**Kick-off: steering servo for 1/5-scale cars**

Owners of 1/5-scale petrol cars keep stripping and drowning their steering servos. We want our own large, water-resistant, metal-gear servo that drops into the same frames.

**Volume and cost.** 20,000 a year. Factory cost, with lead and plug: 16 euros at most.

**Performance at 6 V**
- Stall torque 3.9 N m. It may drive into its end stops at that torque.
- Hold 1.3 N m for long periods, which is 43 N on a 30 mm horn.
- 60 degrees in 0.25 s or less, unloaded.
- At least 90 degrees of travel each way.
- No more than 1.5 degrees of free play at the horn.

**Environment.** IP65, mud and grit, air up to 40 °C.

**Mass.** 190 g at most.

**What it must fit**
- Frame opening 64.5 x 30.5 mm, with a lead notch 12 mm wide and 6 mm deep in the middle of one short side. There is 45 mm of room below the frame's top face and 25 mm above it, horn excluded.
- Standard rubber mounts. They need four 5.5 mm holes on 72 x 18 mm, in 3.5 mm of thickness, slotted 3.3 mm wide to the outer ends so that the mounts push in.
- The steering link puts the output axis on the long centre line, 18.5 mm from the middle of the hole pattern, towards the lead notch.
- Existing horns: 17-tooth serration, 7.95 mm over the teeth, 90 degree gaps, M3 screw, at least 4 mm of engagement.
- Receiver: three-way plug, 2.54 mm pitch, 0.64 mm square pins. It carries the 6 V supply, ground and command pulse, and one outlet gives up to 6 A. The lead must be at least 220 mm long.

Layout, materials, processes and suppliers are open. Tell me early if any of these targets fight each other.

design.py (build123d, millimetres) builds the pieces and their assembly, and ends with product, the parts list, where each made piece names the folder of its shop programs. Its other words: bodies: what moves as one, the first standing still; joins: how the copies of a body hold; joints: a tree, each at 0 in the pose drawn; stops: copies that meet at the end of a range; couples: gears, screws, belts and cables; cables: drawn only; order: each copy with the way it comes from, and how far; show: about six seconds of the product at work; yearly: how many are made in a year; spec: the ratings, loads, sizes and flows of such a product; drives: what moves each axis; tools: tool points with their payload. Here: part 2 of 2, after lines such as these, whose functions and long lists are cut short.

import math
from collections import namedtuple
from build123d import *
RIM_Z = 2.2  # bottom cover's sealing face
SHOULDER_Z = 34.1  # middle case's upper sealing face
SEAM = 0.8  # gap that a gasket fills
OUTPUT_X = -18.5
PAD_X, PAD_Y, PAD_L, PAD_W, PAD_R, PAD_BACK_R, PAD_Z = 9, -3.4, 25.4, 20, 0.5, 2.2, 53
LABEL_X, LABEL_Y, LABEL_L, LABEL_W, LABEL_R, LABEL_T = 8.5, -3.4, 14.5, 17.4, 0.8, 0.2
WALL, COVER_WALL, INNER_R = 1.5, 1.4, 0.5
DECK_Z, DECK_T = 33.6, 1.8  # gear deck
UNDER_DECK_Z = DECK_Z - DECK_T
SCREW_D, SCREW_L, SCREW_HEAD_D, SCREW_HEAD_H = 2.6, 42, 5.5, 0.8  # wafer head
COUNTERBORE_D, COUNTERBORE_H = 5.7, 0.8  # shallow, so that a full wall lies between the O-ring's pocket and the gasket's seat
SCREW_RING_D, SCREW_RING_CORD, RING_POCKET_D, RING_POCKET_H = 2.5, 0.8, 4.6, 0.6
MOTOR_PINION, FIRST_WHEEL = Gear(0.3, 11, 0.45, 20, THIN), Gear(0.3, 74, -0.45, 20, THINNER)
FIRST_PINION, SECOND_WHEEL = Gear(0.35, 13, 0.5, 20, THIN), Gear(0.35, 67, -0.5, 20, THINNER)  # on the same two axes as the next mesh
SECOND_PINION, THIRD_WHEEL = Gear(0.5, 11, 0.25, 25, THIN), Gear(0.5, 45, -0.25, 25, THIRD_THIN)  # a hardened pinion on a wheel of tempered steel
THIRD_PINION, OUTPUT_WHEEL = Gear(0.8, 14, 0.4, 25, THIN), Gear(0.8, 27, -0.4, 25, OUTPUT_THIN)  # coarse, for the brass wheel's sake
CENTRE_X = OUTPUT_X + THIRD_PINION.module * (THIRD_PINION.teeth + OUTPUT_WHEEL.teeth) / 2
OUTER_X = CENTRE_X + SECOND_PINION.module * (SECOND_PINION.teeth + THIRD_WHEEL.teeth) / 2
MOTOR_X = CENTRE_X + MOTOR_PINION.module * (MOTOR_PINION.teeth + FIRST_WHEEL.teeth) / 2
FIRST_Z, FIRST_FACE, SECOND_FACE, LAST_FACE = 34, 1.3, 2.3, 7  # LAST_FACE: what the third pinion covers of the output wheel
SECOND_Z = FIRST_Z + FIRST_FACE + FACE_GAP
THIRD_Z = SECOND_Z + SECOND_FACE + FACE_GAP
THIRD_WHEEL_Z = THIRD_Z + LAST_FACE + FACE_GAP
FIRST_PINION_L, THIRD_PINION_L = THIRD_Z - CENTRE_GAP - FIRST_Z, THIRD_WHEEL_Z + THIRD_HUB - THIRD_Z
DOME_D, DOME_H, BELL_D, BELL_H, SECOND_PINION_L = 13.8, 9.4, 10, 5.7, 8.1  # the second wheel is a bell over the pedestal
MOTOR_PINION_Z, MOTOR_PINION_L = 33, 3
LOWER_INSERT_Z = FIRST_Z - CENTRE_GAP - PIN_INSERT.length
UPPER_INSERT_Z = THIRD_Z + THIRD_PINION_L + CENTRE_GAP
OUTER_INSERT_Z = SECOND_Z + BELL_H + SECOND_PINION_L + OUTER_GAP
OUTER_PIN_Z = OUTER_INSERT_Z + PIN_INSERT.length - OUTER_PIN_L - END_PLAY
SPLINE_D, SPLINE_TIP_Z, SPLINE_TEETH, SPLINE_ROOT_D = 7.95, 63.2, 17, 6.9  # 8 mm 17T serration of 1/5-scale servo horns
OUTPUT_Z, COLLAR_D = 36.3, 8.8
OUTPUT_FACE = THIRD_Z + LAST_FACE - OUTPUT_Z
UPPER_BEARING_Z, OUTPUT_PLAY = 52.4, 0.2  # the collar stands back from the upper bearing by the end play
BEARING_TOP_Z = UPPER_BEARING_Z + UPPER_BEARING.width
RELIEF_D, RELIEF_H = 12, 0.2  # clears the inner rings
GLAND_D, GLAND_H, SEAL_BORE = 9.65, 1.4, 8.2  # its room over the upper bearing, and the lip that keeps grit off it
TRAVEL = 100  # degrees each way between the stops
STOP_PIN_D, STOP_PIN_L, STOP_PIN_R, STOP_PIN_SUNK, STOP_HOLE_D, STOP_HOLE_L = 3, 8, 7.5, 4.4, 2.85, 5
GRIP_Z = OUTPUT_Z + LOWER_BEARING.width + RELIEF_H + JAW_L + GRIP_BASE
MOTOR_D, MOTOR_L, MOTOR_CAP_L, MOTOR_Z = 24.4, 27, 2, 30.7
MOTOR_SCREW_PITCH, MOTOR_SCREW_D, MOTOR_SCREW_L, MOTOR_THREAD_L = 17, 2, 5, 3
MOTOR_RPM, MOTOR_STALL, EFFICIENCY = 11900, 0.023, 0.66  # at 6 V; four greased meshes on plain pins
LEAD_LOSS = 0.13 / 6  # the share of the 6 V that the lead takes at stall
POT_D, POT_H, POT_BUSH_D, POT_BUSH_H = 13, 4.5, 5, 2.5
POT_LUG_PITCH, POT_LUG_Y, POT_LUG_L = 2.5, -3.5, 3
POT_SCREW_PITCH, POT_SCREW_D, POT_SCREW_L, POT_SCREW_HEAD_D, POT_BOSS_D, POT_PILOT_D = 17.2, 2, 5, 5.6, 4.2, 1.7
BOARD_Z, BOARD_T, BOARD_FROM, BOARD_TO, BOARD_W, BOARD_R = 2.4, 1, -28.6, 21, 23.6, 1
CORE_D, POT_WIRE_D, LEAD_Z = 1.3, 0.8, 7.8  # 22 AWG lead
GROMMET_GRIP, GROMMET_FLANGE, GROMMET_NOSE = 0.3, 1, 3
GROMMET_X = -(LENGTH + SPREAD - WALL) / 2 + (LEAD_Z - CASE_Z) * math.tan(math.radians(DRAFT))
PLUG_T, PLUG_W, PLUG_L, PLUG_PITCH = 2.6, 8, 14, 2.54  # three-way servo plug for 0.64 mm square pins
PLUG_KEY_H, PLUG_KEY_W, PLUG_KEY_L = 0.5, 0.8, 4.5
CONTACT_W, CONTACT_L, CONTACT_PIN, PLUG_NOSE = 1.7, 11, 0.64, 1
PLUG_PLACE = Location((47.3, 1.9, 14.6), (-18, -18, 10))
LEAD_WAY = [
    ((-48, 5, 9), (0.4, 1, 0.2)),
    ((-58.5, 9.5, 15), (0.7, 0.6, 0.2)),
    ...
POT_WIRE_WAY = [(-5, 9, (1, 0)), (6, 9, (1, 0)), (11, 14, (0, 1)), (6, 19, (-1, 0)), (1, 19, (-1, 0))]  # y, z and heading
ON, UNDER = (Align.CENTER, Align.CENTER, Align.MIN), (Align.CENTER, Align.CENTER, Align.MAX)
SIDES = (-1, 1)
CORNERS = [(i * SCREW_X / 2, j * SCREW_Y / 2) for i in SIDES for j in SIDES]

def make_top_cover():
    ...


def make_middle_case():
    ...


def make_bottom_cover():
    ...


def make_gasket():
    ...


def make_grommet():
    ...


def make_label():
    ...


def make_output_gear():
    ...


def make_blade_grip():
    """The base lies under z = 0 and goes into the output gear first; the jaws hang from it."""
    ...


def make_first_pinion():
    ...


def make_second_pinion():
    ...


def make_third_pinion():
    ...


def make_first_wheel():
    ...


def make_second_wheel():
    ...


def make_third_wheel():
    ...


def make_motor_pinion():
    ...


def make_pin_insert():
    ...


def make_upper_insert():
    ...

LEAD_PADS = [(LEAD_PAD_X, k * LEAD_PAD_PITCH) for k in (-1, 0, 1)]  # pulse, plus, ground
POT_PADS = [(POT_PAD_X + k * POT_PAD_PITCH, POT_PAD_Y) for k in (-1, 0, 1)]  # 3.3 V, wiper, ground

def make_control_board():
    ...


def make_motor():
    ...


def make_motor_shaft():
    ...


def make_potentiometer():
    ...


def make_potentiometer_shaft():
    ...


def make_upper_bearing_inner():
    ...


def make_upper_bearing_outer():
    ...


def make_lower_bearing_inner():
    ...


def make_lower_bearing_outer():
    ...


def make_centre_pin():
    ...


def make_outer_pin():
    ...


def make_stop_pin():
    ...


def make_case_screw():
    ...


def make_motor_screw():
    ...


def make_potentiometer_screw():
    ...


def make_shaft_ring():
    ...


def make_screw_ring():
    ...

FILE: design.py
def make_plug():
    """The wires enter at z = 0; the pins come in at the far end."""
    with BuildPart() as plug:
        Box(PLUG_T, PLUG_W, PLUG_L, align=UNDER)
        chamfer(plug.edges().filter_by(Axis.Z).group_by(Axis.X)[0], 0.4)
        with Locations((PLUG_T / 2, (PLUG_KEY_W - PLUG_W) / 2, -PLUG_L)):  # polarising key
            Box(2 * PLUG_KEY_H, PLUG_KEY_W, PLUG_KEY_L, align=ON)
        chamfer(plug.edges().group_by(Axis.X)[-1].sort_by(Axis.Z)[-1], 0.9 * PLUG_KEY_H)
        with GridLocations(0, PLUG_PITCH, 1, 3):
            Box(CONTACT_W, CONTACT_W, PLUG_L - PLUG_NOSE, align=UNDER, mode=Mode.SUBTRACT)
            Box(1, 1, PLUG_L, align=UNDER, mode=Mode.SUBTRACT)
            with Locations((-PLUG_T / 2, 0, -PLUG_L / 2)):  # latch windows
                Box(PLUG_T / 2, 1.4, 2.5, align=UNDER, mode=Mode.SUBTRACT)
    return plug.part


def make_plug_contact():
    with BuildPart() as contact:
        Box(CONTACT_W, CONTACT_W, CONTACT_L, align=ON)
        Box(CONTACT_PIN, CONTACT_PIN, CONTACT_L / 2, align=ON, mode=Mode.SUBTRACT)
        with Locations((0, 0, CONTACT_L)):  # crimp barrel
            Cylinder(CORE_D / 2, CONTACT_L / 4, align=UNDER, mode=Mode.SUBTRACT)
    return contact.part


def meshed(angle, gear, mate, towards):
    """The angle at which mate's teeth lie in the gaps of gear, which stands at angle; mate lies in the direction towards."""
    return (towards + 180 + (180 - (angle - towards) * gear.teeth) / mate.teeth) % (360 / mate.teeth)


OUTPUT_TURN = 180  # the stop pin points away from the gears
THIRD_TURN = meshed(OUTPUT_TURN, OUTPUT_WHEEL, THIRD_PINION, 0)
SECOND_TURN = meshed(THIRD_TURN, THIRD_WHEEL, SECOND_PINION, 0)
FIRST_TURN = meshed(SECOND_TURN, SECOND_WHEEL, FIRST_PINION, 180)
MOTOR_TURN = meshed(FIRST_TURN, FIRST_WHEEL, MOTOR_PINION, 0)
FLIP = Rot(180, 0, 0)

if __name__ == "__main__":
    gasket, insert, case_screw, screw_ring = make_gasket(), make_pin_insert(), make_case_screw(), make_screw_ring()
    motor_screw, pot_screw, contact = make_motor_screw(), make_potentiometer_screw(), make_plug_contact()
    assembly = Compound(children=[
        Location((0, 0, 0)) * make_middle_case(),  # Middle case-1
        Location((0, 0, 0)) * make_top_cover(),  # Top cover-1
        Location((0, 0, 0)) * make_bottom_cover(),  # Bottom cover-1
        *[Location((0, 0, z + SEAM / 2)) * gasket for z in (SHOULDER_Z, RIM_Z)],  # Gasket
        Location((LABEL_X, LABEL_Y, PAD_Z)) * make_label(),  # Label-1
        *[Location((x, y, COUNTERBORE_H)) * FLIP * case_screw for x, y in CORNERS],  # Case screw
        *[Location((x, y, COUNTERBORE_H + RING_POCKET_H / 2)) * screw_ring for x, y in CORNERS],  # Screw O-ring
        Location((OUTPUT_X, 0, OUTPUT_Z), OUTPUT_TURN) * make_output_gear(),  # Output gear-1
        Location((OUTPUT_X, 0, GRIP_Z)) * make_blade_grip(),  # Blade grip-1
        Location((OUTPUT_X - STOP_PIN_R, 0, OUTPUT_Z + OUTPUT_FACE - STOP_PIN_SUNK)) * make_stop_pin(),  # Stop pin-1
        Location((OUTPUT_X, 0, BEARING_TOP_Z + (RELIEF_H + GLAND_H) / 2)) * make_shaft_ring(),  # Shaft O-ring-1
        Location((OUTPUT_X, 0, UPPER_BEARING_Z)) * make_upper_bearing_inner(),  # Upper bearing inner-1
        Location((OUTPUT_X, 0, UPPER_BEARING_Z)) * make_upper_bearing_outer(),  # Upper bearing outer-1
        Location((OUTPUT_X, 0, OUTPUT_Z)) * make_lower_bearing_inner(),  # Lower bearing inner-1
        Location((OUTPUT_X, 0, OUTPUT_Z)) * make_lower_bearing_outer(),  # Lower bearing outer-1
        Location((CENTRE_X, 0, THIRD_WHEEL_Z), THIRD_TURN) * make_third_wheel(),  # Third wheel-1
        Location((CENTRE_X, 0, THIRD_Z + THIRD_PINION_L), THIRD_TURN) * FLIP * make_third_pinion(),  # Third pinion-1
        Location((OUTER_X, 0, SECOND_Z), SECOND_TURN) * make_second_wheel(),  # Second wheel-1
        Location((OUTER_X, 0, SECOND_Z + BELL_H), SECOND_TURN) * make_second_pinion(),  # Second pinion-1
        Location((CENTRE_X, 0, FIRST_Z), FIRST_TURN) * make_first_wheel(),  # First wheel-1
        Location((CENTRE_X, 0, FIRST_Z), FIRST_TURN) * make_first_pinion(),  # First pinion-1
        Location((CENTRE_X, 0, LOWER_INSERT_Z)) * make_centre_pin(),  # Centre pin-1
        Location((OUTER_X, 0, OUTER_PIN_Z)) * make_outer_pin(),  # Outer pin-1
        *[Location((x, 0, z)) * insert for x, z in ((CENTRE_X, LOWER_INSERT_Z), (OUTER_X, OUTER_INSERT_Z))],  # Pin insert
        Location((CENTRE_X, 0, UPPER_INSERT_Z)) * make_upper_insert(),  # Upper insert-1
        Location((MOTOR_X, 0, MOTOR_Z)) * make_motor(),  # Motor-1
        Location((MOTOR_X, 0, MOTOR_Z)) * make_motor_shaft(),  # Motor shaft-1
        Location((MOTOR_X, 0, MOTOR_PINION_Z), MOTOR_TURN) * make_motor_pinion(),  # Motor pinion-1
        *[Location((MOTOR_X, side * MOTOR_SCREW_PITCH / 2, DECK_Z)) * motor_screw for side in SIDES],  # Motor screw
        Location((OUTPUT_X, 0, UNDER_DECK_Z)) * make_potentiometer(),  # Potentiometer-1
        Location((OUTPUT_X, 0, UNDER_DECK_Z)) * make_potentiometer_shaft(),  # Potentiometer shaft-1
        *[Location((OUTPUT_X, side * POT_SCREW_PITCH / 2, UNDER_DECK_Z - POT_H)) * FLIP * pot_screw for side in SIDES],  # Potentiometer screw
        Location((0, 0, BOARD_Z)) * make_control_board(),  # Control board-1
        Location((GROMMET_X, 0, LEAD_Z)) * make_grommet(),  # Grommet-1
        PLUG_PLACE * make_plug(),  # Plug-1
        *[PLUG_PLACE * Location((0, k * PLUG_PITCH, PLUG_NOSE - PLUG_L)) * contact for k in (1, 0, -1)],  # Plug contact
    ])


def station(point, way):
    return ["case", [round(v, 2) for v in Vector(point)], [round(v, 3) for v in Vector(way).normalized()]]


def lead_core(k, colour):
    """Core k (-1, 0, 1) of the ribbon, from its hole in the board through the grommet to its contact."""
    inside, outside = GROMMET_X + WALL / 2 + GROMMET_FLANGE, GROMMET_X - WALL / 2 - GROMMET_FLANGE - GROMMET_NOSE
    plug = PLUG_PLACE * Location((0, -k * PLUG_PITCH, 0))
    along = -Plane(plug).z_dir
    middle = [Vector(outside, 0, LEAD_Z), *(Vector(point) for point, _ in LEAD_WAY), PLUG_PLACE.position]
    through = [station((*LEAD_PADS[k + 1], BOARD_Z + BOARD_T), (0, 0, 1))]
    through += [station((x, k * CORE_D, LEAD_Z), (-1, 0, 0)) for x in (inside, outside)]
    for before, at, after, (_, across) in zip(middle, middle[1:], middle[2:], LEAD_WAY):
        way = (at - before).normalized() + (after - at).normalized()
        through.append(station(at + way.cross(Vector(across)).cross(way).normalized() * k * CORE_D, way))
    through += [station(plug.position + along * depth, along) for depth in (0, PLUG_L - PLUG_NOSE - CONTACT_L)]
    return {"d": CORE_D, "finish": colour, "through": through}


def pot_wire(k, colour):
    """Wire k (-1, 0, 1) from the board to the potentiometer's lug, with a loop of slack that lets the board be lifted out."""
    x, lug_z = OUTPUT_X + k * POT_LUG_PITCH, UNDER_DECK_Z - POT_H - POT_LUG_L
    return {"d": POT_WIRE_D, "finish": colour, "through": [
        station((*POT_PADS[k + 1], BOARD_Z + BOARD_T), (0, 0, 1)),
        *(station((x, y, z), (0, *way)) for y, z, way in POT_WIRE_WAY),
        station((x, POT_LUG_Y, lug_z), (0, 0, 1))]}


def copies(name, count):
    return [f"{name}-{k + 1}" for k in range(count)]


def hinge(name, x):
    return {"name": name, "type": "hinge", "on": "case", "moves": name, "at": [x, 0, OUTPUT_Z], "axis": [0, 0, 1]}


def stage(follows, drive, pinion, wheel, between):
    return {"follows": follows, "drive": drive, "ratio": -wheel.teeth / pinion.teeth, "between": between}


def from_above(*names, travel=30):
    return {"put": list(names), "from": [0, 0, 1], "travel": travel}


def from_below(*names, travel=50):
    return {"put": list(names), "from": [0, 0, -1], "travel": travel}


def self_tapping(diameter, pitch, length):
    return [{"male": True, "d": diameter, "pitch": -pitch, "from": [0, 0, 0], "to": [0, 0, -length]}]


RATIO = math.prod(wheel.teeth / pinion.teeth for pinion, wheel in (
    (MOTOR_PINION, FIRST_WHEEL), (FIRST_PINION, SECOND_WHEEL), (SECOND_PINION, THIRD_WHEEL), (THIRD_PINION, OUTPUT_WHEEL)))
STALL = round(MOTOR_STALL * (1 - LEAD_LOSS) * RATIO * EFFICIENCY, 1)  # N m with 6 V at the plug
SPEED = round(MOTOR_RPM * 6 / RATIO)  # degrees a second at 6 V

CASE = {"material": "PA6-GF30", "finish": "#2c3036 plastic"}
BRASS = {"material": "brass C360", "finish": "brass"}
STEEL = {"material": "alloy steel 42CrMo4", "finish": "phosphated steel"}
MOTOR = {"bought": "brushed DC motor 24.4 x 27, 6 V, 11900 rpm, 23 mN m and 5 A at stall, knurled shaft", "material": "steel"}
POT = {"bought": "servo potentiometer 13 mm, 5k linear, 220 deg, blade shaft"}
MR148 = {"bought": "ball bearing MR148 8 x 14 x 3.5, open, greased", "material": "bearing steel 100Cr6", "finish": "steel"}
B687 = {"bought": "ball bearing 687 7 x 14 x 3.5, open, greased", "material": "bearing steel 100Cr6", "finish": "steel"}
PIN = {"material": "hardened stainless steel, 50 HRC", "finish": "ground steel"}
PLUG = {"bought": "servo plug for the 6 V DC supply and the pulse, three crimp sockets at 2.54 mm, 5 A peak"}

product = {
    "name": "Large water-resistant metal-gear servo",
    "yearly": 20000,
    "pieces": {
        "Middle case": {"folder": "middle_case", **CASE},
        "Top cover": {"folder": "top_cover", **CASE},
        "Bottom cover": {"folder": "bottom_cover", **CASE},
        "Gasket": {"folder": "gasket", "material": "silicone", "finish": "#d9772e rubber"},
        "Grommet": {"folder": "grommet", "material": "rubber NBR", "finish": "black rubber"},
        "Label": {"folder": "label", "material": "PET", "finish": "white plastic"},
        "Output gear": {"folder": "output_gear", **BRASS},
        "Blade grip": {"folder": "blade_grip", "material": "acetal (POM)", "finish": "white plastic"},
        "Third wheel": {"folder": "third_wheel", **STEEL},
        "Third pinion": {"folder": "third_pinion", **STEEL},
        "Second wheel": {"folder": "second_wheel", **BRASS},
        "Second pinion": {"folder": "second_pinion", **STEEL},
        "First wheel": {"folder": "first_wheel", **BRASS},
        "First pinion": {"folder": "first_pinion", **STEEL},
        "Motor pinion": {"folder": "motor_pinion", **BRASS},
        "Pin insert": {"folder": "pin_insert", **BRASS},
        "Upper insert": {"folder": "upper_insert", **BRASS},
        "Control board": {"folder": "control_board", "material": "FR4", "finish": "green"},
        "Motor": {**MOTOR, "finish": "zinc steel", "grams": 46, "threads": [
            {"male": False, "d": MOTOR_SCREW_D, "pitch": 0.4, "from": [0, y, 0], "to": [0, y, -MOTOR_THREAD_L]} for y in (-MOTOR_SCREW_PITCH / 2, MOTOR_SCREW_PITCH / 2)]},
        "Motor shaft": {**MOTOR, "finish": "steel", "grams": 0.8},
        "Potentiometer": {**POT, "material": "PBT", "finish": "#2f6b4a plastic", "grams": 1.4},
        "Potentiometer shaft": {**POT, "material": "brass", "finish": "brass", "grams": 0.8},
        "Upper bearing inner": {**MR148, "grams": 0.65},
        "Upper bearing outer": {**MR148, "grams": 1.2},
        "Lower bearing inner": {**B687, "grams": 0.7},
        "Lower bearing outer": {**B687, "grams": 1.4},
        "Centre pin": {"bought": "hardened dowel pin 3 m6 x 19, stainless C1, length 0/-0.2", **PIN, "grams": 1.05},
        "Outer pin": {"bought": "hardened dowel pin 3 m6 x 14, stainless C1, length 0/-0.2", **PIN, "grams": 0.77},
        "Stop pin": {"bought": "hardened dowel pin 3 m6 x 8, stainless C1, ISO 8734", **PIN, "grams": 0.44},
        "Case screw": {"bought": "thread-forming wafer head screw for plastics 2.6 x 42, head 5.5 x 0.8, cross recess", "material": "stainless steel 304", "finish": "steel", "grams": 1.7,
                       "threads": self_tapping(SCREW_D, 1, SCREW_L)},
        "Potentiometer screw": {"bought": "thread-forming washer head screw for plastics 2 x 5, cross recess", "material": "steel", "finish": "zinc steel", "grams": 0.25,
                                "threads": self_tapping(POT_SCREW_D, 0.8, POT_SCREW_L)},
        "Motor screw": {"bought": "ISO7045 M2x5"},
        "Shaft O-ring": {"bought": "ORING 8x1", "material": "rubber NBR", "finish": "red rubber"},
        "Screw O-ring": {"bought": "ORING 2.5x0.8", "material": "rubber NBR"},
        "Plug": {**PLUG, "material": "PA6", "finish": "black plastic", "grams": 0.25},
        "Plug contact": {**PLUG, "material": "brass", "finish": "gold", "grams": 0.08},
    },
    "bodies": {
        "case": ["Middle case-1"],
        "output": ["Output gear-1", "Stop pin-1", "Blade grip-1", "Upper bearing inner-1", "Lower bearing outer-1", "Potentiometer shaft-1"],
        "third gear": ["Third wheel-1", "Third pinion-1"],
        "second gear": ["Second wheel-1", "Second pinion-1"],
        "first gear": ["First wheel-1", "First pinion-1"],
        "rotor": ["Motor shaft-1", "Motor pinion-1"],
    },
    "joins": [
        ["Third pinion-1", "Third wheel-1", "press"],
        ["Second pinion-1", "Second wheel-1", "press"],
        ["First pinion-1", "First wheel-1", "press"],
        ["Motor pinion-1", "Motor shaft-1", "press"],
        ["Stop pin-1", "Output gear-1", "press"],
        ["Blade grip-1", "Output gear-1", "press"],
        ["Lower bearing outer-1", "Output gear-1", "press"],
        ["Upper bearing outer-1", "Top cover-1", "press"],
        ["Pin insert-1", "Middle case-1", "press"],
        ["Upper insert-1", "Top cover-1", "press"],
        ["Pin insert-2", "Top cover-1", "press"],
        ["Control board-1", "Motor-1", "solder"],
        ["Label-1", "Top cover-1", "glue"],  # self-adhesive
    ],
    "joints": [
        {**hinge("output", OUTPUT_X), "range": [-TRAVEL, TRAVEL]},
        hinge("third gear", CENTRE_X),
        hinge("second gear", OUTER_X),
        hinge("first gear", CENTRE_X),
        hinge("rotor", MOTOR_X),
    ],
    "stops": [{"joint": "output", "at": side * TRAVEL, "between": ["Stop pin-1", "Top cover-1"]} for side in SIDES],
    "couples": [
        stage("third gear", "output", THIRD_PINION, OUTPUT_WHEEL, ["Third pinion-1", "Output gear-1"]),
        stage("second gear", "third gear", SECOND_PINION, THIRD_WHEEL, ["Second pinion-1", "Third wheel-1"]),
        stage("first gear", "second gear", FIRST_PINION, SECOND_WHEEL, ["First pinion-1", "Second wheel-1"]),
        stage("rotor", "first gear", MOTOR_PINION, FIRST_WHEEL, ["Motor pinion-1", "First wheel-1"]),
    ],
    "drives": [{"joint": "output", "by": ["Motor-1", "Motor shaft-1"], "rated": 1.3, "peak": STALL, "speed": SPEED, "brake": False}],
    # Holding the rated torque takes 1.0 A, which is 1.3 W in the winding.
    # The payload is the lasting push at the end of a 30 mm horn; no horn is fitted, so it is stated at the spline
    "tools": [{"on": "Output gear-1", "at": [OUTPUT_X, 0, SPLINE_TIP_Z], "payload_kg": 4.4}],
    # 6 V rail, 5 A at stall: from the receiver by the plug and the red and black cores to J1, the H-bridge Q1 to Q4 and the regulator U2.
    # 3.3 V rail, 10 mA: from U2 to the controller U1, the potentiometer and the thermistor's divider.
    # Motor: driven by Q1 to Q4; its tabs are soldered into the board at M1.
    # Potentiometer: three thin wires from J2; the wiper goes to an analogue input of U1.
    # Thermistor R9: on the board, beside the motor's brush cap, read by a second analogue input.
    # Command pulse: the yellow core to J1 and on to U1. There is no brake or stop button: cutting the supply removes the drive.
    # U1's firmware, which closes the position loop, brakes the motor before it reverses it and cuts the drive back in a lasting stall or over 80 C at R9, is loaded at TP1 and is no part of this design.
    "cables": [
        lead_core(-1, "#e8b23a plastic"), lead_core(0, "#c8282d plastic"), lead_core(1, "black plastic"),
        pot_wire(-1, "red plastic"), pot_wire(0, "white plastic"), pot_wire(1, "black plastic"),
    ],
    "order": [
        {"put": ["Middle case-1"]},
        from_above("Pin insert-1", "Outer pin-1"),
        from_below("Potentiometer-1", "Potentiometer shaft-1"),  # with its three wires, which are soldered on at the bench
        from_below(*copies("Potentiometer screw", 2)),
        {"group": "motor", "steps": [{"put": ["Motor-1", "Motor shaft-1"]}, from_above("Motor pinion-1", travel=10)]},
        from_below("@motor"),
        from_above(*copies("Motor screw", 2)),  # with thread-locker
        from_below("Grommet-1", travel=15),  # with the lead's bare end fed through it from the nose
        from_below("Control board-1", travel=15),
        {"put": ["Plug-1", *copies("Plug contact", 3)], "from": [1, 0, 0], "travel": 20},  # it comes crimped to the lead
        from_above("Centre pin-1"),  # pins and teeth are greased as the gears go on
        {"group": "first gear", "steps": [{"put": ["First wheel-1"]}, from_above("First pinion-1", travel=10)]},
        from_above("@first gear"),
        {"group": "second gear", "steps": [{"put": ["Second wheel-1"]}, from_above("Second pinion-1", travel=10)]},
        from_above("@second gear"),
        {"group": "output", "steps": [
            {"put": ["Output gear-1"]},
            from_above("Stop pin-1", travel=25),
            from_below("Blade grip-1", travel=15),
            from_below("Lower bearing inner-1", "Lower bearing outer-1", travel=10)]},  # pressed by its outer ring
        from_above("@output"),
        {"group": "third gear", "steps": [{"put": ["Third pinion-1"]}, from_above("Third wheel-1", travel=10)]},
        from_above("@third gear"),
        from_above("Gasket-1"),
        {"group": "cover", "steps": [
            {"put": ["Top cover-1"]},
            from_below("Upper insert-1", "Pin insert-2", travel=20),
            from_below("Shaft O-ring-1", travel=25),  # greased
            from_below("Upper bearing inner-1", "Upper bearing outer-1", travel=25)]},  # pressed by its outer ring
        from_above("@cover"),  # by hand, with a thin sleeve over the spline that spares the O-ring
        {"group": "bottom", "steps": [{"put": ["Bottom cover-1"]}, from_above("Gasket-2", travel=15)]},
        from_below("@bottom", travel=15),
        *(step for screw, ring in zip(copies("Case screw", 4), copies("Screw O-ring", 4)) for step in (
            {"group": f"sealed {screw}", "steps": [{"put": [screw]}, from_above(ring, travel=45)]}, from_below(f"@sealed {screw}"))),
        from_above("Label-1", travel=10),
    ],
    "show": [
        {"move": {"output": 45}, "seconds": 0.8},
        {"move": {"output": -45}, "seconds": 1.2},
        {"move": {"output": 90}, "seconds": 1.4},
        {"move": {"output": -90}, "seconds": 1.6},
        {"move": {"output": 0}, "seconds": 1},
    ],
    "spec": {
        "size": [None, None, SPLINE_TIP_Z],
        "grams": 170,
        "volts": 6,
        "ip": 65,
        "mates": [["Output gear-1", "M3"]],
        "loads": [{"joint": "output", "newton_metres": STALL}],
    },
}
